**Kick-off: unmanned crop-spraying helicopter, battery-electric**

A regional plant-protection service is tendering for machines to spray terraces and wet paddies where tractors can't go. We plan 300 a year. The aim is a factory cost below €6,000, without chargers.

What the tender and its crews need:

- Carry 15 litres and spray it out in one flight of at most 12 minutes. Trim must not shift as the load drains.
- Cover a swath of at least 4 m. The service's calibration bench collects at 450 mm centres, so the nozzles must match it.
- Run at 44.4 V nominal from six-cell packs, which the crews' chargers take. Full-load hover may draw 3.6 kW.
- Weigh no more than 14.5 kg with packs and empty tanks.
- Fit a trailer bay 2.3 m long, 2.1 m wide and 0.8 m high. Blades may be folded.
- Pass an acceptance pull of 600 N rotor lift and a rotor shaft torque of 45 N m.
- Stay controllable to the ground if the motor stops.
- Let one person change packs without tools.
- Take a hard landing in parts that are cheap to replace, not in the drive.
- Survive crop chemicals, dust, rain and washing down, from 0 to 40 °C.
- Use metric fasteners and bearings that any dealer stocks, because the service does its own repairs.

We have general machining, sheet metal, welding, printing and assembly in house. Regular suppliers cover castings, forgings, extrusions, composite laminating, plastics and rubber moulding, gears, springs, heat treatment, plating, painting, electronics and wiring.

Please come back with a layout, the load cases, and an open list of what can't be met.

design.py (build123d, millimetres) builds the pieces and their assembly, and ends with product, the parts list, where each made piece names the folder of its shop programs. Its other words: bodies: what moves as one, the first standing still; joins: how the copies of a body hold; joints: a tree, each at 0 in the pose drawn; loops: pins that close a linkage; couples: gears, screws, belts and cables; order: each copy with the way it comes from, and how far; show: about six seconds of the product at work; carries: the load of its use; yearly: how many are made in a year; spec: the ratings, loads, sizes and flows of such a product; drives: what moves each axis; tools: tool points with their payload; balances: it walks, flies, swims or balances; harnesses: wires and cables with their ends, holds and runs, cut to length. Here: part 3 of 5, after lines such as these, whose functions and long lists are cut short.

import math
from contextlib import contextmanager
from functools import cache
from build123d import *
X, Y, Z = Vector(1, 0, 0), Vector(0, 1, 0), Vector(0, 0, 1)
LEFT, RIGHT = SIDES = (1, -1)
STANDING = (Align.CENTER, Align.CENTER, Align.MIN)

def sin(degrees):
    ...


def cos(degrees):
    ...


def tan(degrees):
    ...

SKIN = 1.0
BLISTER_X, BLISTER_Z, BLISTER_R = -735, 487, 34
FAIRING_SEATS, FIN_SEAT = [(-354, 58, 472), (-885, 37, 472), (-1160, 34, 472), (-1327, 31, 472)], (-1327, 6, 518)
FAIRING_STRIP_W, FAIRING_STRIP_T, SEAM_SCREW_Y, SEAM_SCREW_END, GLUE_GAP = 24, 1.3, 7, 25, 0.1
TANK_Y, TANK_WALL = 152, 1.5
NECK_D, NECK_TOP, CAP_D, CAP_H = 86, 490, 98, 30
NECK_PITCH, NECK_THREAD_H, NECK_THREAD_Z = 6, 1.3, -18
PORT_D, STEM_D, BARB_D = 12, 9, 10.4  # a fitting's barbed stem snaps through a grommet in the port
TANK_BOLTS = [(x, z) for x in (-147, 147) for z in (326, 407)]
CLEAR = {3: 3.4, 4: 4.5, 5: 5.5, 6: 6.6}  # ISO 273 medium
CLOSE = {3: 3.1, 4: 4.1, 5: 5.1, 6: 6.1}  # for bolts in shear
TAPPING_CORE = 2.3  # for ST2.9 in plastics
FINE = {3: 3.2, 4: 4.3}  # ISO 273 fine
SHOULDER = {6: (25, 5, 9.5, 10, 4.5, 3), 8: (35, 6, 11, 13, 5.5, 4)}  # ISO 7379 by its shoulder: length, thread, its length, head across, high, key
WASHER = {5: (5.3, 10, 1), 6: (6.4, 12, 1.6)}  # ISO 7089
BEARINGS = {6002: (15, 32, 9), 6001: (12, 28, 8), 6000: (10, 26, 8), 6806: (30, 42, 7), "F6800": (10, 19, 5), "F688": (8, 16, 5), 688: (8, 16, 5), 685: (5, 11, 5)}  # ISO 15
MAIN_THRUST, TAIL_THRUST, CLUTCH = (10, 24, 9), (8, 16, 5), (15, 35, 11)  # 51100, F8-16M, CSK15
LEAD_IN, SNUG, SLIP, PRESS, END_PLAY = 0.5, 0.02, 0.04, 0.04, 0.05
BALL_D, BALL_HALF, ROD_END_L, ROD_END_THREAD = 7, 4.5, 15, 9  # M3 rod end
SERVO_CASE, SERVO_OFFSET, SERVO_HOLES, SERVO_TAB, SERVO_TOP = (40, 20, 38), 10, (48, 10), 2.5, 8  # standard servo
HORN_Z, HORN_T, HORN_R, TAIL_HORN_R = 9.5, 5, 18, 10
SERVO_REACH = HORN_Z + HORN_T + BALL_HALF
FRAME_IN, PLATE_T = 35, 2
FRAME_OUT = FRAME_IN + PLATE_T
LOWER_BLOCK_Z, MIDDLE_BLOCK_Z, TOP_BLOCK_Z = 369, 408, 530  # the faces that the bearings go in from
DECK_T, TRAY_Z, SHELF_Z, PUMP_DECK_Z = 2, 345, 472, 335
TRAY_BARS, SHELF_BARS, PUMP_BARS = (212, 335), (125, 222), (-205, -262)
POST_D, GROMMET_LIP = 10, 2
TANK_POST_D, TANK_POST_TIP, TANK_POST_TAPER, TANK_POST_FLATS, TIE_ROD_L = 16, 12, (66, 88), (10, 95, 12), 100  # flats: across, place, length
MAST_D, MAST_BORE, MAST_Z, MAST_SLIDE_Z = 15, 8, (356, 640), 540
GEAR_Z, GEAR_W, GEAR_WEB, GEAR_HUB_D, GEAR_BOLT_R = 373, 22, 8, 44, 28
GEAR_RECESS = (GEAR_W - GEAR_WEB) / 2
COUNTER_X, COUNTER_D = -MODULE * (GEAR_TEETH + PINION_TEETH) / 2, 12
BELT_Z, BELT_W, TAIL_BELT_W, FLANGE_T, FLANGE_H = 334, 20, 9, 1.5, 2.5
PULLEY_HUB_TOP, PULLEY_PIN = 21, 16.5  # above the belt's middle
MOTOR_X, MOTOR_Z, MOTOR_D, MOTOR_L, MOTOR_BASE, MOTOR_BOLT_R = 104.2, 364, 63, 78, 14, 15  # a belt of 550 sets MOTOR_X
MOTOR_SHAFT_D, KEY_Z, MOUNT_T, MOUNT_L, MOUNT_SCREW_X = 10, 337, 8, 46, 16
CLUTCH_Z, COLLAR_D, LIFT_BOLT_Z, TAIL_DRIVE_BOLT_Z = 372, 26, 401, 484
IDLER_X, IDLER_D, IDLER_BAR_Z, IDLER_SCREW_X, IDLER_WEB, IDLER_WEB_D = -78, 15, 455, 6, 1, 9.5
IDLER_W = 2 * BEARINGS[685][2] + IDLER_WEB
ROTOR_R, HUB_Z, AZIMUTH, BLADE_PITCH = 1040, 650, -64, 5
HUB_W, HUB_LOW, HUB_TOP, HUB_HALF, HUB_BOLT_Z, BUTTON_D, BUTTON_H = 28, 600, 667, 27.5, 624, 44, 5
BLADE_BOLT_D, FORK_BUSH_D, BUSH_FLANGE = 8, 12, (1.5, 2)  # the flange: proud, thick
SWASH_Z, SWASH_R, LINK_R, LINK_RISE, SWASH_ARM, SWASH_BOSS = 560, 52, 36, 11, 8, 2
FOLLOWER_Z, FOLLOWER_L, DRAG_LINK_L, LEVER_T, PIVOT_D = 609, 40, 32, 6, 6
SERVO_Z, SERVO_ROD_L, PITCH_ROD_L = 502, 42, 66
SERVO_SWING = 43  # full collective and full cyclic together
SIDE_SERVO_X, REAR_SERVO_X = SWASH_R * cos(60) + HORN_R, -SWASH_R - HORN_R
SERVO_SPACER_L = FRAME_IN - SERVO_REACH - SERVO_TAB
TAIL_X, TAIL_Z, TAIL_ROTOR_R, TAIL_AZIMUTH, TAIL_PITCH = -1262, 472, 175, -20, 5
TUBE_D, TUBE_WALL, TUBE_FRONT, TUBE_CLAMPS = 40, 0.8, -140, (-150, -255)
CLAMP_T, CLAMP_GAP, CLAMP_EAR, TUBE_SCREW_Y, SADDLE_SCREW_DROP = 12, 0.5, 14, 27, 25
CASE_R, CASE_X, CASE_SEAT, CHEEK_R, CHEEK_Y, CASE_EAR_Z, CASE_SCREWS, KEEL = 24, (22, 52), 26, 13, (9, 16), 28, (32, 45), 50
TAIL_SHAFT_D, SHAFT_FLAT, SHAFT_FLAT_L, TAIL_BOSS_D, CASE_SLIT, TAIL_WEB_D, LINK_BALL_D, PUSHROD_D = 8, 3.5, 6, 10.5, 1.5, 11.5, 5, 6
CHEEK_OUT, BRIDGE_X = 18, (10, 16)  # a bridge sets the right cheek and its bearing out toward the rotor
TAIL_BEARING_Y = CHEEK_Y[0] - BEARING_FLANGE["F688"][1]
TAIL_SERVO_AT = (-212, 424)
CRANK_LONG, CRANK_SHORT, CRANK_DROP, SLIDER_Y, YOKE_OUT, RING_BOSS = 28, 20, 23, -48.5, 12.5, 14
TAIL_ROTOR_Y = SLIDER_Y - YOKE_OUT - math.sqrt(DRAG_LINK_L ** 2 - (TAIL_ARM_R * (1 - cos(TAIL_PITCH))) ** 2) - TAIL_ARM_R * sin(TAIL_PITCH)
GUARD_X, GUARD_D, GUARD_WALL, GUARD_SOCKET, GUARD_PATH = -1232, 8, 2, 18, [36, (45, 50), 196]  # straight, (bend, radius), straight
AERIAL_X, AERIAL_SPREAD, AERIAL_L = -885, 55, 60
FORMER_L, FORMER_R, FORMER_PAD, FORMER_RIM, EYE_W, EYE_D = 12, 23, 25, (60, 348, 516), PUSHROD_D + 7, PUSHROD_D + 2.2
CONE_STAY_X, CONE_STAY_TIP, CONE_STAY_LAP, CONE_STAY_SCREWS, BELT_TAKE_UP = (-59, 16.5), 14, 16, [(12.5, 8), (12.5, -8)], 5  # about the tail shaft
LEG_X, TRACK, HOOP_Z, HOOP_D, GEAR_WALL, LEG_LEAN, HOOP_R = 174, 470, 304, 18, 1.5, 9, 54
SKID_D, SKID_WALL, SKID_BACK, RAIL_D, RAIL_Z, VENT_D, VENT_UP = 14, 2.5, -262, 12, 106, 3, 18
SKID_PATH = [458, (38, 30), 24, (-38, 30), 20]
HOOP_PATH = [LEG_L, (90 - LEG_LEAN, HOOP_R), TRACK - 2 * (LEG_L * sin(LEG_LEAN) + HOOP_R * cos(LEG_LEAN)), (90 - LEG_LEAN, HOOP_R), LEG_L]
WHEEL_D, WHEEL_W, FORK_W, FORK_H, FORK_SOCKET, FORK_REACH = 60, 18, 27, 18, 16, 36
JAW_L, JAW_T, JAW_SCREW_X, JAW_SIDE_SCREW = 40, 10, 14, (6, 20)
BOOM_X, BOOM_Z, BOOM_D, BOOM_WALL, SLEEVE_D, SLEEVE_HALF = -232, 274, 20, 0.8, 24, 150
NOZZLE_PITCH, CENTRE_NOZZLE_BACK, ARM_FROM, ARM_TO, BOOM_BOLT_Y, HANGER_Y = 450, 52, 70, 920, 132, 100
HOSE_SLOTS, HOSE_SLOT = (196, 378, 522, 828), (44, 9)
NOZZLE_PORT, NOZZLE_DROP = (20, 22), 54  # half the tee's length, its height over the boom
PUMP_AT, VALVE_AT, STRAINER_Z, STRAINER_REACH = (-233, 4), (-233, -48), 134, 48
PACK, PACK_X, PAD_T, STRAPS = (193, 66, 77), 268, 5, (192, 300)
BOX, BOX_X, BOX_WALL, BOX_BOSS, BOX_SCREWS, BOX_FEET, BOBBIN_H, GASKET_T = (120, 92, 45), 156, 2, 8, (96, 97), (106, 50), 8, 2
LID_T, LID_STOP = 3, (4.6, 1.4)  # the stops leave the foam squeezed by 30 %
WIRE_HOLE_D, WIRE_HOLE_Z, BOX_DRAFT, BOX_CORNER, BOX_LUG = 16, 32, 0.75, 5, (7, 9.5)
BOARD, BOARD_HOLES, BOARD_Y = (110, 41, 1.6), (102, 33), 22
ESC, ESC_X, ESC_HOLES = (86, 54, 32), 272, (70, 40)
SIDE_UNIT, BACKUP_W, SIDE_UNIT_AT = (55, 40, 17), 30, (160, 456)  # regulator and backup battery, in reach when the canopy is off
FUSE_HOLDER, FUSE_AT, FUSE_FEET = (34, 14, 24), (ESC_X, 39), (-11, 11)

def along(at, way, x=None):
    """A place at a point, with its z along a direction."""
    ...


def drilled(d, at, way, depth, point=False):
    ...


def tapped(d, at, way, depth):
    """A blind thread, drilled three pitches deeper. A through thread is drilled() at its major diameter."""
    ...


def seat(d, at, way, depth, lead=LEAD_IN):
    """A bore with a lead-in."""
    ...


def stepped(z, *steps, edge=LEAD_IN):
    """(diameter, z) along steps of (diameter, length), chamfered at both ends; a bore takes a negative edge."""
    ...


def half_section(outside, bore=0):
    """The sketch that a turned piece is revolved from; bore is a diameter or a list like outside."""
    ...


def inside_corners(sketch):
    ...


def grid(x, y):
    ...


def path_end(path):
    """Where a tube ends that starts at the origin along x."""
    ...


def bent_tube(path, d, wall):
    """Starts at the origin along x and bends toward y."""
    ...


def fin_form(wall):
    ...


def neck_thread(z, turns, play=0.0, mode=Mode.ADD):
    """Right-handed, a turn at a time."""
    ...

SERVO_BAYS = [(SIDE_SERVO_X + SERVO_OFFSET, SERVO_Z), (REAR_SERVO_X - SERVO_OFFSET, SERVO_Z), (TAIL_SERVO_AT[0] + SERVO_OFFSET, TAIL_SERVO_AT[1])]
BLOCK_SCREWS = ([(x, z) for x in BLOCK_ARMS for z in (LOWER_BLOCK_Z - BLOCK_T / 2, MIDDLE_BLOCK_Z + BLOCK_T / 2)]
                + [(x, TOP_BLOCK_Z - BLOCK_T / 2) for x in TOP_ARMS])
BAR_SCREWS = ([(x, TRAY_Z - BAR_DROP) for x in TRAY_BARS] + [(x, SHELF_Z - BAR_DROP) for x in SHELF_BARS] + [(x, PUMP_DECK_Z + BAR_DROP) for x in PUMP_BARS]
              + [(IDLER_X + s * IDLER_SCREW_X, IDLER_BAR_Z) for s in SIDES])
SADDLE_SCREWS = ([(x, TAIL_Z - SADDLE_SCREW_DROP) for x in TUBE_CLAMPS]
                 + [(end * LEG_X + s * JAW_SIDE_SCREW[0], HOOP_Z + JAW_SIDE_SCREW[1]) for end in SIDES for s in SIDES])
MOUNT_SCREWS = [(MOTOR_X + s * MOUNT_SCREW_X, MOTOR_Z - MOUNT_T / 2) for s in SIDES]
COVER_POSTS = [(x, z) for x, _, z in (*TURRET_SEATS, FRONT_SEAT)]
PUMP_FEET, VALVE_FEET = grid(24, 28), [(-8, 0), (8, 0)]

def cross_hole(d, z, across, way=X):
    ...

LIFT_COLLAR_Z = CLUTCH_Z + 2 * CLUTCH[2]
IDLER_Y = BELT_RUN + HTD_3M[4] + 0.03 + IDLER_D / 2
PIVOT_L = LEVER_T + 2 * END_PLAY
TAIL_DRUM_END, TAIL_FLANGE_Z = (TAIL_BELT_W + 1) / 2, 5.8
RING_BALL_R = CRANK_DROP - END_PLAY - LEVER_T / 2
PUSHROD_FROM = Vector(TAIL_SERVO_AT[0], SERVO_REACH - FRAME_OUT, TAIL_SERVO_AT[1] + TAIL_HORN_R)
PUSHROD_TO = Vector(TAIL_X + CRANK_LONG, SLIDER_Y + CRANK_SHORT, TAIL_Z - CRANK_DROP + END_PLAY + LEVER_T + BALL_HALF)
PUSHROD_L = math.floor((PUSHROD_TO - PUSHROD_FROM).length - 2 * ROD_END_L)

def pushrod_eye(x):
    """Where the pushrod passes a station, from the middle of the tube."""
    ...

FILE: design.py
def former(seat_at, guide=True, pad=False, rim=None):
    """Bonded on the tail tube: two arms take the fairing's screws, and an eye steadies the pushrod."""
    x, reach, _ = seat_at
    eye = pushrod_eye(x)
    with BuildPart() as piece:
        with BuildSketch(Plane.YZ):
            Circle(FORMER_R)
            if pad:
                Rectangle(18, FORMER_PAD, align=(Align.CENTER, Align.MAX))
        extrude(amount=FORMER_L / 2, both=True)
        with BuildSketch(Plane.XZ):
            Circle(4)
        extrude(amount=reach, both=True)
        if guide:
            with BuildSketch(Plane.YZ):
                if rim:
                    half, low, high = rim
                    with Locations((0, (low + high) / 2 - TAIL_Z)):
                        Ellipse(half, (high - low) / 2)
                        Ellipse(half - 6, (high - low) / 2 - 6, mode=Mode.SUBTRACT)
                        Rectangle(6, high - low - 4)
                SlotCenterPoint(eye / 2, eye, EYE_W)
                with Locations(eye):
                    Circle(EYE_D / 2, mode=Mode.SUBTRACT)
            extrude(amount=2, both=True)
        drilled(TUBE_D + 0.3, (-FORMER_L, 0, 0), X, 2 * FORMER_L)
        for side in SIDES:
            drilled(TAPPING_CORE, (0, side * reach, 0), Y * -side, 10)
    return piece.part


def make_front_former():
    return former(FAIRING_SEATS[0], rim=FORMER_RIM)


def make_middle_former():
    return former(FAIRING_SEATS[1], pad=True)


def make_rear_former():
    return former(FAIRING_SEATS[2], guide=False)


def make_cone_stay():
    """Flat, about the tail shaft. It carries the tail cone from the case's left cheek, which slides along its slots when the belt is tightened."""
    back, front = CONE_STAY_X
    half = [(back, CONE_STAY_TIP / 2), (back + CONE_STAY_LAP, CONE_STAY_TIP / 2), (-CHEEK_R, CHEEK_R), (front, CHEEK_R)]
    with BuildPart() as stay:
        with BuildSketch() as outline:
            Polygon(*[(x, -y) for x, y in half], *half[::-1], align=None)
            fillet(outline.vertices(), 2)
            Circle(6, mode=Mode.SUBTRACT)
            with Locations(*[(x - BELT_TAKE_UP / 2, z) for x, z in CONE_STAY_SCREWS]):  # the case is drawn fully forward
                SlotCenterToCenter(BELT_TAKE_UP, CLEAR[3], mode=Mode.SUBTRACT)
        extrude(amount=PLATE_T)
    return stay.part


def make_cone_former():
    """Bonded on the stay: two arms take the screws of the tail cone, and a post those of the fin."""
    x, reach, _ = FAIRING_SEATS[3]
    rise, inside = FIN_SEAT[2] - TAIL_Z, Pos(-x, 0, -TAIL_Z) * fin_form(SKIN)
    slit = TAIL_X + CONE_STAY_X[0] - x
    with BuildPart() as piece:
        with BuildSketch(Plane.XZ), Locations((0, rise)):
            Circle(4)
        extrude(amount=reach, both=True)
        add(inside, mode=Mode.INTERSECT)
        with BuildSketch(Plane.XZ):
            SlotCenterPoint((0, rise / 2), (0, rise), 12)
        extrude(amount=3, both=True)
        with BuildSketch(Plane.XZ):
            Circle(4)
        extrude(amount=reach, both=True)
        with Locations((slit + CONE_STAY_LAP, CHEEK_Y[1] + PLATE_T / 2, 0)):
            Box(2 * slit + CONE_STAY_LAP, PLATE_T + 6, CONE_STAY_TIP + 4, align=(Align.MAX, Align.CENTER, Align.CENTER))
            Box(CONE_STAY_LAP, PLATE_T + 2 * GLUE_GAP, CONE_STAY_TIP + 2 * GLUE_GAP, align=(Align.MAX, Align.CENTER, Align.CENTER), mode=Mode.SUBTRACT)
        for side in SIDES:
            drilled(TAPPING_CORE, (0, side * reach, 0), Y * -side, 10)
        cross_hole(TAPPING_CORE, rise, reach, Y)
    return piece.part


def make_compass_mount():
    """Its eye keeps the pushrod from buckling between the formers."""
    eye = pushrod_eye(BLISTER_X)
    with BuildPart() as mount:
        with BuildSketch(Plane.YZ):
            Circle(FORMER_R)
        extrude(amount=FORMER_L / 2, both=True)
        with Locations((0, 0, FORMER_PAD - 2)):
            Cylinder(15, 4)
        with BuildSketch(Plane.YZ):
            SlotCenterPoint(eye / 2, eye, EYE_W)
            with Locations(eye):
                Circle(EYE_D / 2, mode=Mode.SUBTRACT)
        extrude(amount=2, both=True)
        drilled(TUBE_D + 0.3, (-FORMER_L, 0, 0), X, 2 * FORMER_L)
    return mount.part


def make_tail_guard():
    return bent_tube(GUARD_PATH, GUARD_D, GUARD_WALL)


# ================================================================ landing gear
def make_hoop():
    """From one foot to the other; each foot is coped to the skid."""
    with BuildPart() as hoop:
        add(bent_tube(HOOP_PATH, HOOP_D, GEAR_WALL))
        for side, foot, up in ((1, Vector(0, 0), X), (-1, Vector(path_end(HOOP_PATH)), X.rotate(Axis.Z, -2 * LEG_LEAN))):
            drilled(SKID_D, foot - Z * HOOP_D, Z, 2 * HOOP_D)
            drilled(VENT_D, foot + up * VENT_UP, up.rotate(Axis.Z, 90 * side), HOOP_D)  # vents the weld and drains the leg
    return hoop.part


def make_skid():
    """The filled machine on its wheels asks 69 MPa beside the front weld, where 110 are left before ageing."""
    with BuildPart() as skid:
        add(bent_tube(SKID_PATH, SKID_D, SKID_WALL))
        drilled(CLOSE[4], Vector(path_end(SKID_PATH)) - (FORK_SOCKET / 2, SKID_D, 0), Y, 2 * SKID_D)
    return skid.part


def make_side_rail():
    with BuildPart() as rail:
        with BuildSketch(Plane.YZ):
            Circle(RAIL_D / 2)
            Circle(RAIL_D / 2 - GEAR_WALL, mode=Mode.SUBTRACT)
        extrude(amount=LEG_X - 5, both=True)
        for end in SIDES:
            drilled(HOOP_D + 0.1, (end * LEG_X, 0, -RAIL_D), Z, 2 * RAIL_D)
        drilled(VENT_D, (LEG_X - 30, 0, 0), -Z, RAIL_D)  # vent for welding
    return rail.part


def make_wheel_fork():
    """About the end of the skid."""
    with BuildPart() as fork:
        with BuildSketch(Plane.XZ):
            with Locations((FORK_REACH, 0)):
                Circle(FORK_H / 2)
                Rectangle(FORK_REACH + FORK_SOCKET, FORK_H, align=(Align.MAX, Align.CENTER))
        extrude(amount=FORK_W / 2, both=True)
        chamfer(fork.edges().filter_by(Axis.Y).group_by(Axis.X)[0], 1)
        with BuildSketch(), Locations((FORK_REACH, 0)):
            RectangleRounded(WHEEL_D + 5, WHEEL_W + 1, 4.5)
        extrude(amount=FORK_H, both=True, mode=Mode.SUBTRACT)
        drilled(SKID_D + 0.1, (0, 0, 0), -X, FORK_SOCKET)
        drilled(CLOSE[4], (-FORK_SOCKET / 2, 0, -FORK_H / 2), Z, FORK_H)
        drilled(CLOSE[5], (FORK_REACH, -FORK_W / 2, 0), Y, FORK_W)
    return fork.part


def make_wheel():
    with BuildPart() as wheel:
        Cylinder(WHEEL_D / 2, WHEEL_W)
        fillet(wheel.edges().filter_by(GeomType.CIRCLE), 7)
        for side in SIDES:
            drilled(32, (0, 0, side * WHEEL_W / 2), Z * -side, 4)
        Cylinder(6, WHEEL_W + 0.6)
        Cylinder(2.6, 2 * WHEEL_W, mode=Mode.SUBTRACT)
    return wheel.part


def make_hoop_saddle():
    with BuildPart() as saddle:
        with BuildSketch(Plane.XZ) as outline:
            with Locations((0, CLAMP_GAP)):
                Rectangle(JAW_L, JAW_SIDE_SCREW[1] + 5.5, align=(Align.CENTER, Align.MIN))
            chamfer(outline.vertices().group_by(Axis.Y)[-1], 9)  # clears the frame spacer
            Circle(HOOP_D / 2, mode=Mode.SUBTRACT)
        extrude(amount=JAW_T / 2, both=True)
        for end in SIDES:
            tapped(4, (end * JAW_SCREW_X, 0, CLAMP_GAP), Z, 12)
            drilled(4, (end * JAW_SIDE_SCREW[0], -JAW_T / 2, JAW_SIDE_SCREW[1]), Y, JAW_T)
    return saddle.part


def make_hoop_cap():
    with BuildPart() as cap:
        with BuildSketch(Plane.XZ) as outline:
            with Locations((0, -CLAMP_GAP)):
                Rectangle(JAW_L, CLAMP_EAR - CLAMP_GAP, align=(Align.CENTER, Align.MAX))
            fillet(outline.vertices().group_by(Axis.Y)[0], 2)
            Circle(HOOP_D / 2, mode=Mode.SUBTRACT)
        extrude(amount=JAW_T / 2, both=True)
        for end in SIDES:
            drilled(CLEAR[4], (end * JAW_SCREW_X, 0, 0), -Z, CLAMP_EAR)
    return cap.part


def tube_plug(d, wall, squeeze=0.4):
    with BuildPart() as plug:
        revolve(half_section(stepped(-8, (d - 2 * wall + squeeze, 8), (d, 3), edge=0.8)))
    return plug.part


# ================================================================ spray gear
def make_boom_hanger():
    """About the rear hoop; a hoop cap closes it from above."""
    eye = Vector(BOOM_X + LEG_X, BOOM_Z - HOOP_Z)
    with BuildPart() as hanger:
        with BuildSketch(Plane.XZ) as outline:
            Polygon((JAW_L / 2, -CLAMP_GAP), (-JAW_L / 2, -CLAMP_GAP), (eye.X - 4, eye.Y + 6), (eye.X + 4, eye.Y - 7), (-JAW_L / 2, -18), (JAW_L / 2, -18), align=None)
            with Locations(eye):
                Circle(SLEEVE_D / 2 + 5)
            fillet(inside_corners(outline), 4.5)
            Circle(HOOP_D / 2, mode=Mode.SUBTRACT)
        extrude(amount=JAW_T / 2, both=True)
        seat(SLEEVE_D + 0.1, (eye.X, JAW_T / 2, eye.Y), -Y, JAW_T)
        drilled(4, (eye.X, 0, eye.Y), -Z, SLEEVE_D)
        for end in SIDES:
            tapped(4, (end * JAW_SCREW_X, 0, -CLAMP_GAP), -Z, 12)
    return hanger.part


SLEEVE_WALL = 1.9


def make_boom_sleeve():
    with BuildPart() as sleeve:
        with BuildSketch(Plane.XZ):
            Circle(SLEEVE_D / 2)
            Circle(SLEEVE_D / 2 - SLEEVE_WALL, mode=Mode.SUBTRACT)
        extrude(amount=SLEEVE_HALF, both=True)
        for side in SIDES:
            drilled(FINE[4], (0, side * BOOM_BOLT_Y, -SLEEVE_D), Z, 2 * SLEEVE_D)
    return sleeve.part


def make_boom_arm():
    """Along y from the centre plane; the hose runs inside and comes up through slots."""
    with BuildPart() as arm:
        with BuildSketch(Plane.XZ.offset(-ARM_TO)):
            Circle(BOOM_D / 2)
            Circle(BOOM_D / 2 - BOOM_WALL, mode=Mode.SUBTRACT)
        extrude(amount=ARM_TO - ARM_FROM)
        with BuildSketch(), Locations(*[(0, y) for y in HOSE_SLOTS]):
            SlotOverall(*HOSE_SLOT, rotation=90)
        extrude(amount=BOOM_D, mode=Mode.SUBTRACT)
        drilled(FINE[4], (0, BOOM_BOLT_Y, -BOOM_D), Z, 2 * BOOM_D)
    return arm.part


def make_centre_bracket():
    """Bonded on the sleeve; a stub of the boom's size carries the middle nozzle."""
    with BuildPart() as bracket:
        with BuildSketch(Plane.XZ.offset(-22)):
            Circle(SLEEVE_D / 2 + 3)
        extrude(amount=16)
        with BuildSketch(Plane.XZ.offset(-22)):
            SlotCenterPoint((-CENTRE_NOZZLE_BACK / 2, 0), (-CENTRE_NOZZLE_BACK, 0), BOOM_D + 3)
        extrude(amount=6)
        with BuildSketch(Plane.XZ.offset(-22)), Locations((-CENTRE_NOZZLE_BACK, 0)):
            Circle(BOOM_D / 2)
        extrude(amount=40)
        drilled(SLEEVE_D + 0.3, (0, 0, 0), Y, 30)
        drilled(BOOM_D - 6, (-CENTRE_NOZZLE_BACK, -30, 0), Y, 60)
    return bracket.part


def port(at, way, length, hose):
    """A push-in hose fitting whose mouth is at the point given."""
    add(Solid.make_cylinder(hose / 2 + 2.5, length, Plane(at, z_dir=-way)))
    drilled(hose - 2, at, -way, length)


def make_nozzle_body():
    """About the boom, which lies along y: clamp, hose tee on top, drip valve behind, threaded spigot below."""
    half, rise = NOZZLE_PORT
    with BuildPart() as body:
        with BuildSketch(Plane.XZ):
            Circle(17)
            with Locations((17, 0)):
                RectangleRounded(16, 14, 3)
        extrude(amount=16, both=True)
        revolve(half_section([(18, -NOZZLE_DROP - 10), (18, -NOZZLE_DROP), (31, -NOZZLE_DROP), (31, -36), (24, -32), (24, 0), (15, 0), (15, rise + 7)]))
        revolve(half_section(stepped(8, (18, 8), (24, 10), edge=1)).moved(along((0, 0, -27), -X)), Axis((0, 0, -27), X))
        with Locations((20, 0, 7)):
            Cylinder(3, 3, align=STANDING)
        for side in SIDES:
            port((0, side * half, rise), Y * side, half, 6)
            drilled(6, (0, side * half, rise), Y * -side, 9)
        cross_hole(BOOM_D, 0, 40, Y)
        Box(30, 40, 1.5, align=(Align.MIN, Align.CENTER, Align.CENTER), mode=Mode.SUBTRACT)
        drilled(6, (0, 0, -20), -Z, NOZZLE_DROP)
    return body.part


def make_nozzle_cap():
    with BuildPart() as cap:
        revolve(half_section([(9, -28), (13, -25), (13, -20), (22, -18), (26, -12), (26, 0)]))
        with Locations((0, 0, -8)):
            Box(36, 5, 14)
        drilled(18, (0, 0, 0), -Z, 10)
        drilled(1, (0, 0, 0), -Z, 28)
        with Locations((0, 0, -28)):  # the fan's slit, along the boom
            Box(1.2, 14, 4, mode=Mode.SUBTRACT)
    return cap.part


def make_tank_cap():
    """z = 0 is the rim of the neck."""
    with BuildPart() as cap:
        with Locations((0, 0, 3 - CAP_H)):
            Cylinder(CAP_D / 2, CAP_H, align=STANDING)
        fillet(cap.edges().sort_by(Axis.Z)[-1], 3)
        with Locations((0, 0, 6 - CAP_H)), PolarLocations(CAP_D / 2 + 2, 24, 7.5):
            Cylinder(3.5, CAP_H, align=STANDING, mode=Mode.SUBTRACT)
        drilled(NECK_D + 0.6, (0, 0, 0.12), -Z, CAP_H)
        neck_thread(NECK_THREAD_Z - 2 * NECK_PITCH, 4, 0.3, Mode.SUBTRACT)
        drilled(2, (0, 0, 0), Z, 3)
    return cap.part


ELBOW_PORT, ELBOW_LOW, COCK_D, COCK_L = (-24, 0, -20), -27, 10, 12


def barbed_stem():
    """From the fitting's shoulder under the grommet to its tip inside the tank."""
    behind = TANK_WALL + GROMMET_LIP
    return [(STEM_D, -GROMMET_LIP), (STEM_D, behind), (BARB_D, behind), (STEM_D - 0.6, 7)]


def make_outlet_elbow():
    with BuildPart() as elbow:
        revolve(half_section(stepped(ELBOW_LOW, (14, 19), (18, 8 - GROMMET_LIP)) + barbed_stem()))
        port(ELBOW_PORT, -X, -ELBOW_PORT[0], 8)
        drilled(7, (0, 0, 7), -Z, 31)
        drilled(COCK_D + SLIP, (0, 0, ELBOW_LOW), Z, COCK_L + END_PLAY)
    return elbow.part


def make_outlet_cock():
    """The plug in the elbow: a quarter turn shuts the tank off, so that the strainer can be opened with liquid aboard"""
    with BuildPart() as cock:
        revolve(half_section(stepped(ELBOW_LOW - 1, (COCK_D, COCK_L + 1), edge=0.3)))
        with BuildSketch(Plane.XY.offset(ELBOW_LOW - 0.5)):
            SlotOverall(18, 4)
        extrude(amount=-6)
        drilled(6, ELBOW_PORT, X, -ELBOW_PORT[0])
        drilled(7, (0, 0, 7), -Z, 31)
    return cock.part


def make_drain_tap():
    with BuildPart() as tap:
        revolve(half_section(stepped(-26, (13, 20), (20, 6 - GROMMET_LIP)) + barbed_stem()))
        with Locations((8, 0, -21)):
            Box(36, 6, 7)
    return tap.part


PUMP_IN, PUMP_OUT, PUMP_LEADS = (0, 78, -23), (-32, 48, -23), (18, -20, -23)
VALVE_IN, VALVE_OUTS, VALVE_LEADS = (-27, 0, -23), [(7, -25, -30), (-7, -25, -30)], (13, 0, -9)
STRAINER_INS, STRAINER_OUT = [(32, 0, 16), (0, -32, 16)], (0, 0, 38)


def make_pump():
    """Hangs under z = 0, its motor along y."""
    with BuildPart() as pump:
        with Locations((0, 0, -4)):
            Box(32, 38, 8)
        with BuildSketch(Plane.XZ.offset(26)), Locations((0, -23)):
            Circle(18)
        extrude(amount=-58)
        with BuildSketch(Plane.XZ.offset(-30)), Locations((0, -23)):
            RectangleRounded(42, 40, 8)
        extrude(amount=-36)
        port(PUMP_IN, Y, 14, 8)
        port(PUMP_OUT, -X, 14, 6)
        for x, y in PUMP_FEET:
            drilled(3, (x, y, 0), -Z, 7)
    return pump.part


def make_valve():
    with BuildPart() as valve:
        with BuildSketch():
            RectangleRounded(26, 24, 3)
        extrude(amount=-16)
        with BuildSketch(Plane.XY.offset(-16)):
            RectangleRounded(30, 26, 2)
        extrude(amount=-22)
        port(VALVE_IN, -X, 14, 6)
        for at in VALVE_OUTS:
            port(at, -Y, 14, 6)
        for x, y in VALVE_FEET:
            drilled(3, (x, y, 0), -Z, 7)
    return valve.part


def make_strainer():
    """Its head stands on z = 5, with the bowl below."""
    with BuildPart() as strainer:
        revolve(half_section([(16, -48), (34, -42), (38, -12), (38, 5), (46, 5), (46, 24), (38, 28)]))
        port(STRAINER_INS[0], X, 14, 8)
        port(STRAINER_INS[1], -Y, 14, 8)
        port(STRAINER_OUT, Z, 14, 8)
    return strainer.part


STRAINER_SCREWS = (-27, 29, STRAINER_REACH + 17)

def make_strainer_clamp():
    """One of two halves, bolted round the strainer and the leg."""
    eyes = ((0, 19), (STRAINER_REACH, HOOP_D / 2))
    with BuildPart() as clamp:
        with BuildSketch():
            with Locations((0, STRAINER_SCREWS[0] - 5)):
                Rectangle(10, STRAINER_SCREWS[-1] - STRAINER_SCREWS[0] + 10, align=(Align.CENTER, Align.MIN))
            for y, r in eyes:
                with Locations((0, y)):
                    Circle(r + 3)
                    Circle(r, mode=Mode.SUBTRACT)
        extrude(amount=5, both=True)
        split(bisect_by=Plane.YZ.offset(CLAMP_GAP))
        for y in STRAINER_SCREWS:
            drilled(CLEAR[3], (0, y, 0), X, 5)
    return clamp.part


# ================================================================ electrics
def casing(size, r):
    with BuildPart() as case:
        Box(*size, align=STANDING)
        fillet(case.edges(), r)
    return case.part


PACK_SOCKET, PLUG, PLUG_POLE = (PACK[0] / 2 + 10, 0, 50), (24, 28, 14), 6.5


def make_battery():
    with BuildPart() as pack:
        add(casing(PACK, 4))
        with Locations(PACK_SOCKET):
            Box(12, *PLUG[1:], align=(Align.MAX, Align.CENTER, Align.CENTER))
            with Locations((0, PLUG_POLE, 0), (0, -PLUG_POLE, 0)):
                Cylinder(4, 20, rotation=(0, 90, 0), mode=Mode.SUBTRACT)
    return pack.part


def make_battery_plug():
    with BuildPart() as plug:
        with BuildSketch(Plane.YZ):
            RectangleRounded(*PLUG[1:], 4)
        extrude(amount=PLUG[0])
        with BuildSketch(Plane.YZ), Locations((PLUG_POLE, 0), (-PLUG_POLE, 0)):
            Circle(4)
        extrude(amount=-9)
    return plug.part


def make_battery_strap():
    high = DECK_T + PAD_T + PACK[2]
    with BuildPart() as strap:
        with BuildSketch(Plane.YZ), Locations((0, high / 2)):
            RectangleRounded(2 * PACK[1] + 3, high + 3, 1.5)
            Rectangle(2 * PACK[1], high, mode=Mode.SUBTRACT)
        extrude(amount=10, both=True)
    return strap.part


def make_small_strap():
    length, _, high = SIDE_UNIT
    with BuildPart() as strap:
        with BuildSketch(Plane.XZ), Locations((0, (high - PLATE_T) / 2)):
            RectangleRounded(length + 2, high + PLATE_T + 2, 1)
            Rectangle(length, high + PLATE_T, mode=Mode.SUBTRACT)
        extrude(amount=5, both=True)
    return strap.part


def make_backup_battery():
    length, _, high = SIDE_UNIT
    with BuildPart() as pack:
        add(casing((length, BACKUP_W, high), 3))
        with Locations((length / 2, 0, high / 2)):  # socket, XT30
            Box(12, 10.4, 5.4, mode=Mode.SUBTRACT)
    return pack.part


def make_fuse_holder():
    with BuildPart() as holder:
        add(casing(FUSE_HOLDER, 2))
        for x in FUSE_FEET:
            drilled(3, (x, 0, 0), Z, 7)
    return holder.part


def make_speed_controller():
    with BuildPart() as controller:
        add(casing(ESC, 2))
        with Locations((0, 0, ESC[2])), GridLocations(0, 6, 1, 8):
            Box(ESC[0], 3.5, 14, mode=Mode.SUBTRACT)
        for x, y in grid(*ESC_HOLES):
            drilled(3, (x, y, 0), Z, 7)
    return controller.part


BOARD_SCREWS = [(x, side * BOARD_Y + y) for side in SIDES for x, y in grid(*BOARD_HOLES)]


def box_form(wall):
    """Drafted from its rim down."""
    with BuildPart() as form:
        with BuildSketch(Plane.XY.offset(BOX[2])):
            RectangleRounded(BOX[0] - 2 * wall, BOX[1] - 2 * wall, BOX_CORNER - wall)
        extrude(amount=wall - BOX[2], taper=BOX_DRAFT)
    return form.part


def lid_plan(hole):
    with BuildSketch() as plan:
        RectangleRounded(*BOX[:2], BOX_CORNER)
        with Locations(*grid(*BOX_SCREWS)):
            Circle(BOX_LUG[0] / 2 + 1.5)
            Circle(hole / 2, mode=Mode.SUBTRACT)
    return plan.sketch


def lug_pins():
    """The drafted holes for the lid's screws."""
    return [Solid.make_cone(TAPPING_CORE / 2 - 0.05, TAPPING_CORE / 2 + 0.07, BOX_LUG[1] + LID_STOP[1], Plane((x, y, BOX[2] - BOX_LUG[1]))) for x, y in grid(*BOX_SCREWS)]


def make_electronics_box():
    lug_d, lug_h = BOX_LUG
    with BuildPart() as box:
        add(box_form(0))
        add(box_form(BOX_WALL), mode=Mode.SUBTRACT)
        with BuildSketch(Plane.XY.offset(BOX[2])), Locations(*grid(*BOX_SCREWS)):
            Circle(lug_d / 2)
        extrude(amount=-lug_h, taper=1)
        with BuildSketch(Plane.XY.offset(BOX[2])), Locations(*grid(*BOX_SCREWS)):
            Circle(LID_STOP[0] / 2)
        extrude(amount=LID_STOP[1], taper=2)
        with BuildSketch(Plane.XY.offset(BOX_WALL)), Locations(*BOARD_SCREWS):
            Circle(3.2)
        extrude(amount=BOX_BOSS, taper=1)
        for x, y in BOARD_SCREWS:
            drilled(TAPPING_CORE, (x, y, BOX_WALL + BOX_BOSS), -Z, BOX_BOSS + 0.6)
        add(lug_pins(), mode=Mode.SUBTRACT)
        for x, y in grid(*BOX_FEET):
            drilled(CLEAR[3], (x, y, 0), Z, BOX_WALL)
        cross_hole(WIRE_HOLE_D, WIRE_HOLE_Z, BOX[1], Y)
    return box.part


def make_box_gasket():
    with BuildPart() as gasket:
        with BuildSketch():
            add(lid_plan(LID_STOP[0] + 0.4))
            RectangleRounded(BOX[0] - 8, BOX[1] - 8, 2, mode=Mode.SUBTRACT)
        extrude(amount=GASKET_T)
    return gasket.part


def make_box_lid():
    with BuildPart() as lid:
        extrude(lid_plan(CLEAR[3]), amount=LID_T)
    return lid.part


def bare_board():
    with BuildPart() as board:
        with BuildSketch():
            RectangleRounded(*BOARD[:2], 2)
            with Locations(*grid(*BOARD_HOLES)):
                Circle(1.6, mode=Mode.SUBTRACT)
        extrude(amount=BOARD[2])
    return board.part


def make_flight_board():
    return bare_board()


def make_spray_board():
    return bare_board()


def make_satellite_receiver():
    with BuildPart() as puck:
        Cylinder(17, 11, align=STANDING)
        fillet(puck.edges().sort_by(Axis.Z)[-1], 4)
        with Locations((17, 0, 4)):  # socket, JST GH 4
            Box(8, 6.5, 4.4, mode=Mode.SUBTRACT)
    return puck.part


def make_radio_receiver():
    """Hangs under z = 0; its two aerials spread below the fairing."""
    with BuildPart() as radio:
        with BuildSketch():
            RectangleRounded(34, 20, 3)
        extrude(amount=-10)
        with Locations((17, 0, -5)):  # socket, JST GH 4
            Box(8, 6.5, 4.4, mode=Mode.SUBTRACT)
        revolve(half_section(stepped(-35, (12, 26), edge=1.5)))
        for side in SIDES:
            with Locations(along((0, 0, -29), (0, side * sin(AERIAL_SPREAD), -cos(AERIAL_SPREAD)))), Locations((0, 0, 3)):
                Cylinder(3.8, AERIAL_L - 3, align=STANDING)
    return radio.part


# ================================================================ where each copy goes, in the order of assembly
# Every screw and stud in a metal thread, except the two thumb screws, gets thread locker; it isn't listed among the joins
PLACES, BODIES, JOINS, JOINTS, LOOPS, STEPS = {}, {"frame": []}, [], [], [], [[]]


def turned(place, way=Z):
    """A direction of a place, in the product's frame."""
    return (place * Pos(way)).position - place.position


def copy_of(piece, body, place):
    PLACES.setdefault(piece, []).append(place)
    name = f"{piece}-{len(PLACES[piece])}"
    BODIES.setdefault(body, []).append(name)
    return name


def step(copies, way, travel):
    STEPS[-1].append({"put": copies, "from": way.normalized(), "travel": travel} if STEPS[-1] else {"put": copies})


def fit(piece, body, *places, way=Z, travel=60, join=None):
    """Copies of a piece; each comes from that way of its own frame, and is joined (to, how)."""
    names, batches = [copy_of(piece, body, place) for place in places], {}
    for name, place in zip(names, places):
        batches.setdefault(tuple(round(v, 6) for v in turned(place, way)), []).append(name)
        if join:
            JOINS.append([name, *join])
    for direction, batch in batches.items():
        step(batch, Vector(direction), travel)
    return names[0]


def fit_unit(*parts, way=Z, travel=60):
    """The (piece, body, place) parts of one bought unit."""
    names = [copy_of(*part) for part in parts]
    step(names, turned(parts[0][2], way), travel)
    return names


def fit_bearing(number, place, housing, shaft, way=Z, travel=60):
    """housing and shaft: (body, the copy that the ring is pressed to, or None for a push fit)."""
    rings = fit_unit((f"Outer ring {number}", housing[0], place), (f"Inner ring {number}", shaft[0], place), way=way, travel=travel)
    JOINS.extend([name, mate[1], "press"] for name, mate in zip(rings, (housing, shaft)) if mate[1])


def fit_bolt(d, length, body, place, grip, kind="Screw"):
    fit(f"{kind} M{d}x{length}", body, place, travel=length + 5)
    fit(f"Locknut M{d}", body, place * Pos(0, 0, -grip) * FLIP, travel=length - grip + 2)


def fit_blade_bolt(d, bush, body, root, across):
    """Two bushes and a shoulder screw, whose shoulder ends 1 short of the nut's washer."""
    thread_d, end = SHOULDER[d][1], Pos(0, 0, across / 2 + BUSH_FLANGE[1])
    fit(bush, body, *[root * face * Pos(0, 0, -across / 2) for face in (Pos(), FLIP)], way=-Z, travel=15)
    fit(f"Shoulder screw {d}x{SHOULDER[d][0]}", body, root * end)
    fit(f"Washer M{thread_d}", body, root * FLIP * end, travel=12)
    fit(f"Locknut M{thread_d}", body, root * FLIP * end * Pos(0, 0, WASHER[thread_d][2]), travel=12)


def through_plate(piece, side, places):
    fit(piece, "frame", *[along((x, side * FRAME_OUT, z), Y * side) for x, z in places])


@contextmanager
def aside(name, way, travel, then=None):
    """A group that is built on the bench and then put in; then is a further move, outward."""
    STEPS.append([])
    yield
    steps = STEPS.pop()
    move = {"path": [way * travel, then]} if then else {"from": way.normalized(), "travel": travel}
    STEPS[-1] += [{"group": name, "steps": steps}, {"put": ["@" + name]} | (move if STEPS[-1] else {})]


def joint(name, kind, on, moves, at, axis, travel=None):
    JOINTS.append({"name": name, "type": kind, "on": on, "moves": moves, "at": at, "axis": axis} | ({"range": travel} if travel else {}))


def fit_rod_end(body, ball_body, ball, toward):
    """ball: its place, with z toward its screw's head."""
    line, axis = (toward - ball.position).normalized(), turned(ball)
    fit_unit(("Rod end", body, along(ball.position, line, axis - line * axis.dot(line))), ("Rod end ball", ball_body, ball), way=-Z, travel=20)


def ball_screw(body, ball, length=14):
    fit(f"Button screw M3x{length}", body, ball * Pos(0, 0, BALL_HALF), travel=length + 2)


def ball_link(name, first, second, tilt, lean):
    """The joints of a rod between two (body, ball)."""
    a, b = first[1].position, second[1].position
    joint(name, "ball", first[0], name, a, (b - a).normalized(), {"tilt": [-tilt, tilt], "lean": [-lean, lean], "turn": [-3, 3]})
    LOOPS.append({"between": [name, second[0]], "type": "ball", "at": b, "axis": turned(second[1])})


def fit_link(name, rod_length, first, second, way, swing):
    a, b = first[1].position, second[1].position
    with aside(name, way, 200):
        fit(f"Rod M3x{rod_length}", name, along((a + b) / 2, b - a) * Pos(0, 0, rod_length / 2))
        fit("Nut M3", name, *[along(end, other - end) * Pos(0, 0, ROD_END_L) for end, other in ((a, b), (b, a))], way=-Z, travel=15)  # lock the length once it is set
        fit_rod_end(name, *first, b)
        fit_rod_end(name, *second, a)
    ball_screw(*first)
    ball_screw(*second)
    ball_link(name, first, second, *swing)


def fit_pivot(body, face):
    fit("Pivot bush", body, face, travel=9)
    fit("Button screw M3x12", body, face * Pos(0, 0, PIVOT_L + 1), travel=14)


def fit_drag_link(name, on, face, ball_body, ball, way, swing):
    """face: where its bush stands on the body that carries it."""
    eye = (face * Pos(0, 0, PIVOT_L / 2)).position
    place = along(eye, turned(face), ball.position - eye)
    with aside(name, way, 150):
        fit("Drag link", name, place)
        fit("Set screw M3x12", name, place * along((DRAG_LINK_L - ROD_END_L + 6, 0, 0), X))
        fit_rod_end(name, ball_body, ball, eye)
    fit_pivot(on, face)
    ball_screw(ball_body, ball)
    joint(name, "hinge", on, name, eye, turned(face), swing)
    LOOPS.append({"between": [name, ball_body], "type": "ball", "at": ball.position, "axis": turned(ball)})


def fit_scissor(name, on, frame, pivot, ball_body, ball, lift, fold):
    """An arm and a drag link in the XZ plane of a frame, from a pivot on one body to a ball on another."""
    reach, rise = ball.position.X - pivot[0], ball.position.Z - pivot[2]
    span = math.hypot(reach, rise)
    elbow = math.acos((FOLLOWER_L ** 2 + span ** 2 - DRAG_LINK_L ** 2) / (2 * FOLLOWER_L * span))
    slope = math.degrees(math.atan2(rise, reach) - math.copysign(elbow, rise))
    face = frame * along(pivot, Y, (cos(slope), 0, sin(slope)))
    fit("Follower arm", name, face * Pos(0, 0, END_PLAY), way=X, travel=100)
    fit_pivot(on, face)
    joint(name, "hinge", on, name, face.position, turned(face), lift)
    fit_drag_link(f"{name} link", name, face * Pos(FOLLOWER_L, 0, (PIVOT_L - HUB_W) / 2) * FLIP, ball_body, frame * ball, turned(frame, X), fold)


def fit_servo(name, place, way, head, grip, arm, axis, swing):
    """head: the y of its bolts' heads. Gives the place of its horn."""
    horn = along(place.position, turned(place), arm)
    _, output = fit_unit(("Servo", "frame", place), ("Servo output", name, horn), way=way)
    for x, y in grid(*SERVO_HOLES):
        hole = (place * Pos(SERVO_OFFSET + x, y, 0)).position
        fit_bolt(3, 10 if grip < 5 else 25, "frame", along((hole.X, head, hole.Z), Y * head, Z), grip, "Button screw")
    fit("Servo horn", name, horn, join=(output, "press"))  # a spline under the screw
    fit("Button screw M3x8", name, horn * Pos(0, 0, HORN_Z + HORN_T))
    joint(name, "hinge", "frame", name, (horn * Pos(0, 0, SERVO_TOP / 2)).position, axis, [-swing, swing])
    return horn


def fit_cover_posts(side):
    through_plate("Cover post", side, COVER_POSTS)
    fit("Button screw M5x10", "frame", *[along((x, side * FRAME_IN, z), Y * -side) for x, z in COVER_POSTS], travel=15)


def fit_block(name, place, way):
    with aside(name, way, 300):
        block = fit("Bearing block", "frame", place)
        fit_bearing(6002, place * Pos(0, 0, -BEARINGS[6002][2]), ("frame", block), ("rotor", "Mast-1"))  # a push fit on the mast
        fit_bearing(6001, place * Pos(COUNTER_X, 0, -BEARINGS[6001][2]), ("frame", block), ("countershaft", "Countershaft-1"))


FLIP = Rot(180, 0, 0)
ROTOR = Rot(0, 0, AZIMUTH)
COLLAR_FLAT, LUG_GRIP = (COLLAR_D - 3) / 2, PLATE_T + SERVO_TAB

# The gearbox is stacked on the mast.
fit_block("lower block", Pos(0, 0, LOWER_BLOCK_Z), Z)
fit("Clutch spacer", "rotor", Pos(0, 0, LOWER_BLOCK_Z))
with aside("mast", Z, 80):
    fit("Gear hub", "rotor", Pos(0, 0, CLUTCH_Z))
    for k in (1, 0):  # they overrun when the motor stops; here they are locked, as under power
        JOINS.append([fit("Sprag clutch", "rotor", Pos(0, 0, CLUTCH_Z + k * CLUTCH[2]), way=-Z, join=("Gear hub-1", "press")), "Mast-1", "press"])
    fit("Main gear", "rotor", Pos(0, 0, GEAR_Z))
    fit("Screw M4x14", "rotor", *[Rot(0, 0, 60 * k) * Pos(GEAR_BOLT_R, 0, GEAR_Z + GEAR_RECESS + GEAR_WEB) for k in range(6)])
    fit("Mast", "rotor", ROTOR)
    fit("Lift collar", "rotor", ROTOR * Pos(0, 0, LIFT_COLLAR_Z), travel=260)
    fit_bolt(4, 30, "rotor", ROTOR * along((COLLAR_FLAT, 0, LIFT_BOLT_Z), X, Y), 2 * COLLAR_FLAT)
COUNTER = Pos(COUNTER_X, 0, 0) * Rot(0, 0, 180)
fit("Countershaft", "countershaft", COUNTER, travel=330)
fit_block("middle block", Pos(0, 0, MIDDLE_BLOCK_Z) * FLIP, Z)
fit("Counter pulley", "countershaft", COUNTER * Pos(0, 0, BELT_Z) * FLIP)  # flanged above, the motor's below: the slack belt comes off downward
fit_bolt(4, 30, "countershaft", COUNTER * along((COLLAR_FLAT, 0, BELT_Z - PULLEY_PIN), X, Y), 2 * COLLAR_FLAT)
fit("Tail drive pulley", "rotor", ROTOR * Pos(0, 0, TAIL_Z), travel=200)
fit_bolt(4, 30, "rotor", ROTOR * along((COLLAR_FLAT, 0, TAIL_DRIVE_BOLT_Z), X, Y), 2 * COLLAR_FLAT)
with aside("top block", Z, 150):
    fit("Top block", "frame", Pos(0, 0, TOP_BLOCK_Z))
    fit_bearing(6002, Pos(0, 0, TOP_BLOCK_Z - BEARINGS[6002][2]), ("frame", "Top block-1"), ("rotor", "Mast-1"))  # a push fit on the mast
fit("Top collar", "rotor", ROTOR * Pos(0, 0, TOP_BLOCK_Z), travel=130)
fit("Set screw M4x5", "rotor", *[ROTOR * along((0, s * (MAST_D / 2 + 5), TOP_BLOCK_Z + 5), Y * s) for s in SIDES])
joint("main rotor", "hinge", "frame", "rotor", (0, 0, MIDDLE_BLOCK_Z), -Z)
joint("countershaft", "hinge", "frame", "countershaft", (COUNTER_X, 0, GEAR_Z), Z)

# The left plate with its two servos, then all that lies between the plates, then the right plate.
HORNS = {}
with aside("left plate", Y, 150):
    fit("Side plate", "frame", along((0, FRAME_OUT, 0), -Y, X))
    fit_cover_posts(LEFT)
    HORNS["left servo"] = fit_servo("left servo", along((SIDE_SERVO_X, FRAME_IN, SERVO_Z), Y, X), -Z, FRAME_OUT, LUG_GRIP, -X, Y, SERVO_SWING)
    fit("Servo spacer", "frame", *[along((SERVO_BAYS[1][0] + x, FRAME_IN, SERVO_Z + z), -Y) for x, z in grid(*SERVO_HOLES)])
    HORNS["rear servo"] = fit_servo("rear servo", along((REAR_SERVO_X, SERVO_REACH, SERVO_Z), -Y, -X), Z, FRAME_OUT, LUG_GRIP + SERVO_SPACER_L, X, -Y, SERVO_SWING)
through_plate("Screw M3x10", LEFT, BLOCK_SCREWS)
with aside("motor", -Y, 150):
    fit("Motor mount", "frame", Pos(MOTOR_X, 0, MOTOR_Z))
    fit_unit(("Motor stator", "frame", Pos(MOTOR_X, 0, MOTOR_Z)), ("Motor rotor", "motor", Pos(MOTOR_X, 0, MOTOR_Z)))
    fit("Screw M4x16", "frame", *[Pos(MOTOR_X, 0, MOTOR_Z - MOUNT_T) * Rot(0, 0, 45 + 90 * k) * Pos(MOTOR_BOLT_R, 0, 0) * FLIP for k in range(4)])
    fit("Motor key", "motor", Pos(MOTOR_X, 0, KEY_Z), way=X)
    fit("Motor pulley", "motor", Pos(MOTOR_X, 0, BELT_Z), way=-Z)
    fit("Set screw M4x5", "motor", along((MOTOR_X, MOTOR_SHAFT_D / 2 + 5, BELT_Z + PULLEY_PIN), Y))
joint("motor", "hinge", "frame", "motor", (MOTOR_X, 0, MOTOR_Z), Z)
with aside("idlers", -Y, 150):
    fit("Idler bar", "frame", Pos(IDLER_X, 0, IDLER_BAR_Z))
    for side, name in zip(SIDES, ("left idler", "right idler")):
        place = Pos(IDLER_X, side * IDLER_Y, TAIL_Z - IDLER_W / 2)
        with aside(name, Z, 40):
            roller = fit("Idler", name, place)
            fit_bearing(685, place, (name, roller), ("frame", None), -Z)
            fit("Shim 5x7", "frame", place * Pos(0, 0, BEARINGS[685][2]))
            fit_bearing(685, place * Pos(0, 0, BEARINGS[685][2] + IDLER_WEB), (name, roller), ("frame", None))
        fit("Shim 5x7", "frame", place * Pos(0, 0, IDLER_W))
        fit("Button screw M5x20", "frame", place * Pos(0, 0, IDLER_W + IDLER_WEB))
        joint(name, "hinge", "frame", name, place.position, Z)
fit("Cross bar", "frame", *[Pos(x, 0, TRAY_Z) for x in TRAY_BARS], *[Pos(x, 0, SHELF_Z) for x in SHELF_BARS],
    *[Pos(x, 0, PUMP_DECK_Z) * Rot(0, 180, 0) for x in PUMP_BARS], way=-Y, travel=150)
fit("Tube saddle", "frame", *[Pos(x, 0, TAIL_Z) for x in TUBE_CLAMPS], way=-Y, travel=150)
fit("Frame spacer", "frame", *[along((x, FRAME_IN, z), -Y) for x, z in TANK_BOLTS], travel=150)
JAWS = {side: [Pos(end * LEG_X, side * (FRAME_IN - JAW_T / 2), HOOP_Z) for end in SIDES] for side in SIDES}
fit("Hoop saddle", "frame", *JAWS[LEFT], way=-Y, travel=150)
through_plate("Screw M4x10", LEFT, SADDLE_SCREWS)
through_plate("Button screw M3x8", LEFT, BAR_SCREWS)
through_plate("Button screw M4x12", LEFT, MOUNT_SCREWS)
with aside("right plate", -Y, 150):
    fit("Side plate", "frame", along((0, -FRAME_IN, 0), -Y, X))
    fit_cover_posts(RIGHT)
    HORNS["right servo"] = fit_servo("right servo", along((SIDE_SERVO_X, -FRAME_IN, SERVO_Z), -Y, X), -Z, -FRAME_OUT, LUG_GRIP, -X, Y, SERVO_SWING)
    fit_servo("tail servo", along((TAIL_SERVO_AT[0], -FRAME_OUT, TAIL_SERVO_AT[1]), Y, X), -Z, -FRAME_OUT - SERVO_TAB, LUG_GRIP, Z, Y, 23)
    fit("Hoop saddle", "frame", *JAWS[RIGHT], way=Y)
    through_plate("Screw M4x10", RIGHT, SADDLE_SCREWS[2:])
through_plate("Screw M3x10", RIGHT, BLOCK_SCREWS)
through_plate("Screw M4x10", RIGHT, SADDLE_SCREWS[:2])
through_plate("Button screw M3x8", RIGHT, BAR_SCREWS)
through_plate("Button screw M4x12", RIGHT, MOUNT_SCREWS)
fit(f"Rod M6x{TIE_ROD_L}", "frame", *[along((x, TIE_ROD_L / 2, z), Y) for x, z in TANK_BOLTS], travel=TIE_ROD_L)
for side in SIDES:
    through_plate("Tank post", side, TANK_BOLTS)

# Landing gear, TIG-welded soft in a fixture and then aged as a whole. A hard landing bends the hoops and spares the frame.
SKIDS = [along((SKID_BACK, side * TRACK / 2, SKID_D / 2), -Y, X) for side in SIDES]


def leg_place(x, side, z):
    return along((x, side * (TRACK / 2 - (z - SKID_D / 2) * tan(LEG_LEAN)), z), (0, -side * sin(LEG_LEAN), cos(LEG_LEAN)), X)


with aside("landing gear", -Z, 100):
    hoops = [along((end * LEG_X, TRACK / 2, SKID_D / 2), X, turned(leg_place(0, LEFT, 0))) for end in SIDES]
    tips = [Pos((skid * Pos(*path_end(SKID_PATH), 0)).position) for skid in SKIDS]
    fit("Hoop", "frame", hoops[0])
    fit("Side rail", "frame", *[leg_place(0, side, RAIL_Z) for side in SIDES], way=-X)
    fit("Hoop", "frame", hoops[1], way=-Z)
    for side, skid in zip(SIDES, SKIDS):
        step([copy_of("Skid", "frame", skid)], turned(leg_place(0, side, 0), -Z), 60)
    fit("Wheel fork", "frame", *tips, way=X)
    JOINS += [[f"{piece}-{a}", f"Hoop-{b}", "weld"] for piece in ("Skid", "Side rail") for a in (1, 2) for b in (1, 2)]
    for k, name in enumerate(("left wheel", "right wheel")):
        axle = tips[k] * along((FORK_REACH, 0, 0), Y * SIDES[k])
        fit_bolt(4, 25, "frame", tips[k] * Pos(-FORK_SOCKET / 2, 0, FORK_H / 2), FORK_H)
        fit("Skid plug", "frame", SKIDS[k] * along((0, 0, 0), -X), join=(f"Skid-{k + 1}", "press"))
        step([copy_of("Wheel", name, axle)], X, 80)
        fit_bolt(5, 35, "frame", axle * Pos(0, 0, FORK_W / 2), FORK_W, "Button screw")
        joint(name, "hinge", "frame", name, axle.position, Y)
fit("Hoop cap", "frame", *JAWS[LEFT], *JAWS[RIGHT], way=-Z, travel=320)
fit("Screw M4x25", "frame", *[jaw * Pos(end * JAW_SCREW_X, 0, -CLAMP_EAR) * FLIP for jaw in JAWS[LEFT] + JAWS[RIGHT] for end in SIDES])

# The tail is built on its tube.
TAIL = Pos(TAIL_X, 0, TAIL_Z)
TAIL_SHAFT = TAIL * along((0, 0, 0), -Y, X) * Rot(0, 0, TAIL_AZIMUTH)
TAIL_HUB, SLIDER = TAIL_SHAFT * Pos(0, 0, -TAIL_ROTOR_Y), TAIL_SHAFT * Pos(0, 0, -SLIDER_Y)
TAIL_GRIPS = {f"tail grip {k + 1}": TAIL_HUB * Rot(0, 0, 180 * k) * along((0, 0, 0), X, Y) * Rot(0, 0, -TAIL_PITCH) for k in range(2)}
CRANK = TAIL * Pos(CRANK_LONG, SLIDER_Y, -CRANK_DROP)
PUSHROD_ENDS = [("tail servo", along(PUSHROD_FROM, Y)), ("bellcrank", along(PUSHROD_TO, Z))]
with aside("tail", -X, 200):
    fit("Tail tube", "frame", Pos(0, 0, TAIL_Z))
    for piece, x in (("Front former", FAIRING_SEATS[0][0]), ("Compass mount", BLISTER_X), ("Middle former", FAIRING_SEATS[1][0]), ("Rear former", FAIRING_SEATS[2][0])):
        fit(piece, "frame", Pos(x, 0, TAIL_Z), way=-X, travel=x - TAIL_X, join=("Tail tube-1", "glue"))
    fit("Satellite receiver", "frame", Pos(BLISTER_X, 0, TAIL_Z + FORMER_PAD), join=("Compass mount-1", "glue"))  # foam tape
    fit("Radio receiver", "frame", Pos(AERIAL_X, 0, TAIL_Z - FORMER_PAD), way=-Z, travel=120, join=("Middle former-1", "glue"))  # foam tape
    with aside("tail case", -X, 80):
        fit("Tail case", "frame", TAIL)
        fit("Bellcrank", "bellcrank", CRANK * Pos(0, 0, END_PLAY), travel=80)
        fit_pivot("frame", CRANK)
        for side, out in ((LEFT, 0), (RIGHT, CHEEK_OUT)):  # from between the cheeks, so that the flanges take the rotor's thrust both ways
            fit_bearing("F688", TAIL * along((0, side * (TAIL_BEARING_Y + out), 0), Y * side), ("frame", "Tail case-1"), ("tail rotor", "Tail shaft-1"))  # a push fit on the shaft
            STEPS[-1][-1] = {"put": STEPS[-1][-1]["put"], "path": [Y * (-6 * side), X * -40]}
        for piece, z in (("Tail pulley", 0), ("Tail flange", TAIL_FLANGE_Z)):
            step([copy_of(piece, "tail rotor", TAIL_SHAFT * Pos(0, 0, z))], -X, 50)
        fit("Tail shaft", "tail rotor", TAIL_SHAFT, travel=90)
        fit("Set screw M4x4", "tail rotor", TAIL_SHAFT * along((0, SHAFT_FLAT + 4, 0), Y))
    fit("Screw M3x14", "frame", *[TAIL * along((x, 7, CASE_EAR_Z), Y) for x in CASE_SCREWS])
    JOINS.append(["Tail case-1", "Tail tube-1", "clamp"])
    pitch_ring = TAIL * along((0, SLIDER_Y, 0), -Y, -Z)
    with aside("slider", -Y, 90):
        fit("Pitch ring", "pitch ring", pitch_ring)
        for end in (Pos(), FLIP):
            fit_bearing("F6800", SLIDER * end * Pos(0, 0, -BEARINGS["F6800"][2]), ("pitch ring", "Pitch ring-1"), ("slider", "Slider sleeve-1"), -Z)
        fit("Slider sleeve", "slider", SLIDER, way=-Z)
        fit("Pitch yoke", "slider", SLIDER, join=("Slider sleeve-1", "press"))
    fit("Link ball", "pitch ring", pitch_ring * along((RING_BOSS, 0, 0), X))
    joint("tail rotor", "hinge", "frame", "tail rotor", TAIL.position, -Y)
    joint("tail slider", "slide", "tail rotor", "slider", SLIDER.position, Y, [-5.6, 5.6])
    joint("pitch ring", "hinge", "slider", "pitch ring", SLIDER.position, Y)
    joint("bellcrank", "hinge", "frame", "bellcrank", CRANK.position, -Z, [-11.5, 11.5])
    LOOPS.append({"between": ["bellcrank", "pitch ring"], "type": "slot", "at": SLIDER.position - Z * RING_BALL_R, "along": Z, "axis": X})
    pushrod = along((PUSHROD_FROM + PUSHROD_TO) / 2, PUSHROD_FROM - PUSHROD_TO)
    with aside("pushrod", turned(pushrod), 1100):
        fit("Pushrod", "pushrod", pushrod)
        fit("Set screw M3x12", "pushrod", *[pushrod * end * Pos(0, 0, PUSHROD_L / 2 + 6) for end in (Pos(), FLIP)])
    fit_rod_end("pushrod", *PUSHROD_ENDS[0], PUSHROD_TO)
    fit_rod_end("pushrod", *PUSHROD_ENDS[1], PUSHROD_FROM)
    STEPS[-1][-1] = {"put": STEPS[-1][-1]["put"], "path": [turned(pushrod) * -6.5, Y * -8, Z * 40]}  # down beside the case, ahead of its bridge; the rod is turned into it
    ball_screw(*PUSHROD_ENDS[1])
    fit("Tail guard", "frame", along((GUARD_X, 0, TAIL_Z - KEEL + GUARD_SOCKET), Y, -Z), way=X)
    fit("Set screw M4x5", "frame", along((GUARD_X, GUARD_D / 2 + 5, TAIL_Z - KEEL + 6), Y))
# The endless tail belt is laid round the mast before the top block goes on, and drawn through the tube; here it is one step
for piece, place in (("Motor belt", Pos(COUNTER_X, 0, BELT_Z)), ("Tail belt", Pos(0, 0, TAIL_Z))):
    STEPS[-1].append({"put": [copy_of(piece, "frame", place)], "in_place": "threaded"})
fit("Tube cap", "frame", *[Pos(x, 0, TAIL_Z) for x in TUBE_CLAMPS], travel=200, join=("Tail tube-1", "clamp"))
fit("Screw M4x25", "frame", *[Pos(x, side * TUBE_SCREW_Y, TAIL_Z + CLAMP_EAR) for x in TUBE_CLAMPS for side in SIDES])
fit("Screw M3x8", "frame", Pos(TUBE_CLAMPS[0], 0, TAIL_Z + TUBE_D / 2 + 6))
ball_screw(*PUSHROD_ENDS[0])
ball_link("pushrod", *PUSHROD_ENDS, 1, 24)

# Swashplate.
SWASH, SWASH_PIVOT = Pos(0, 0, SWASH_Z), Pos(0, 0, SWASH_Z + LINK_RISE)
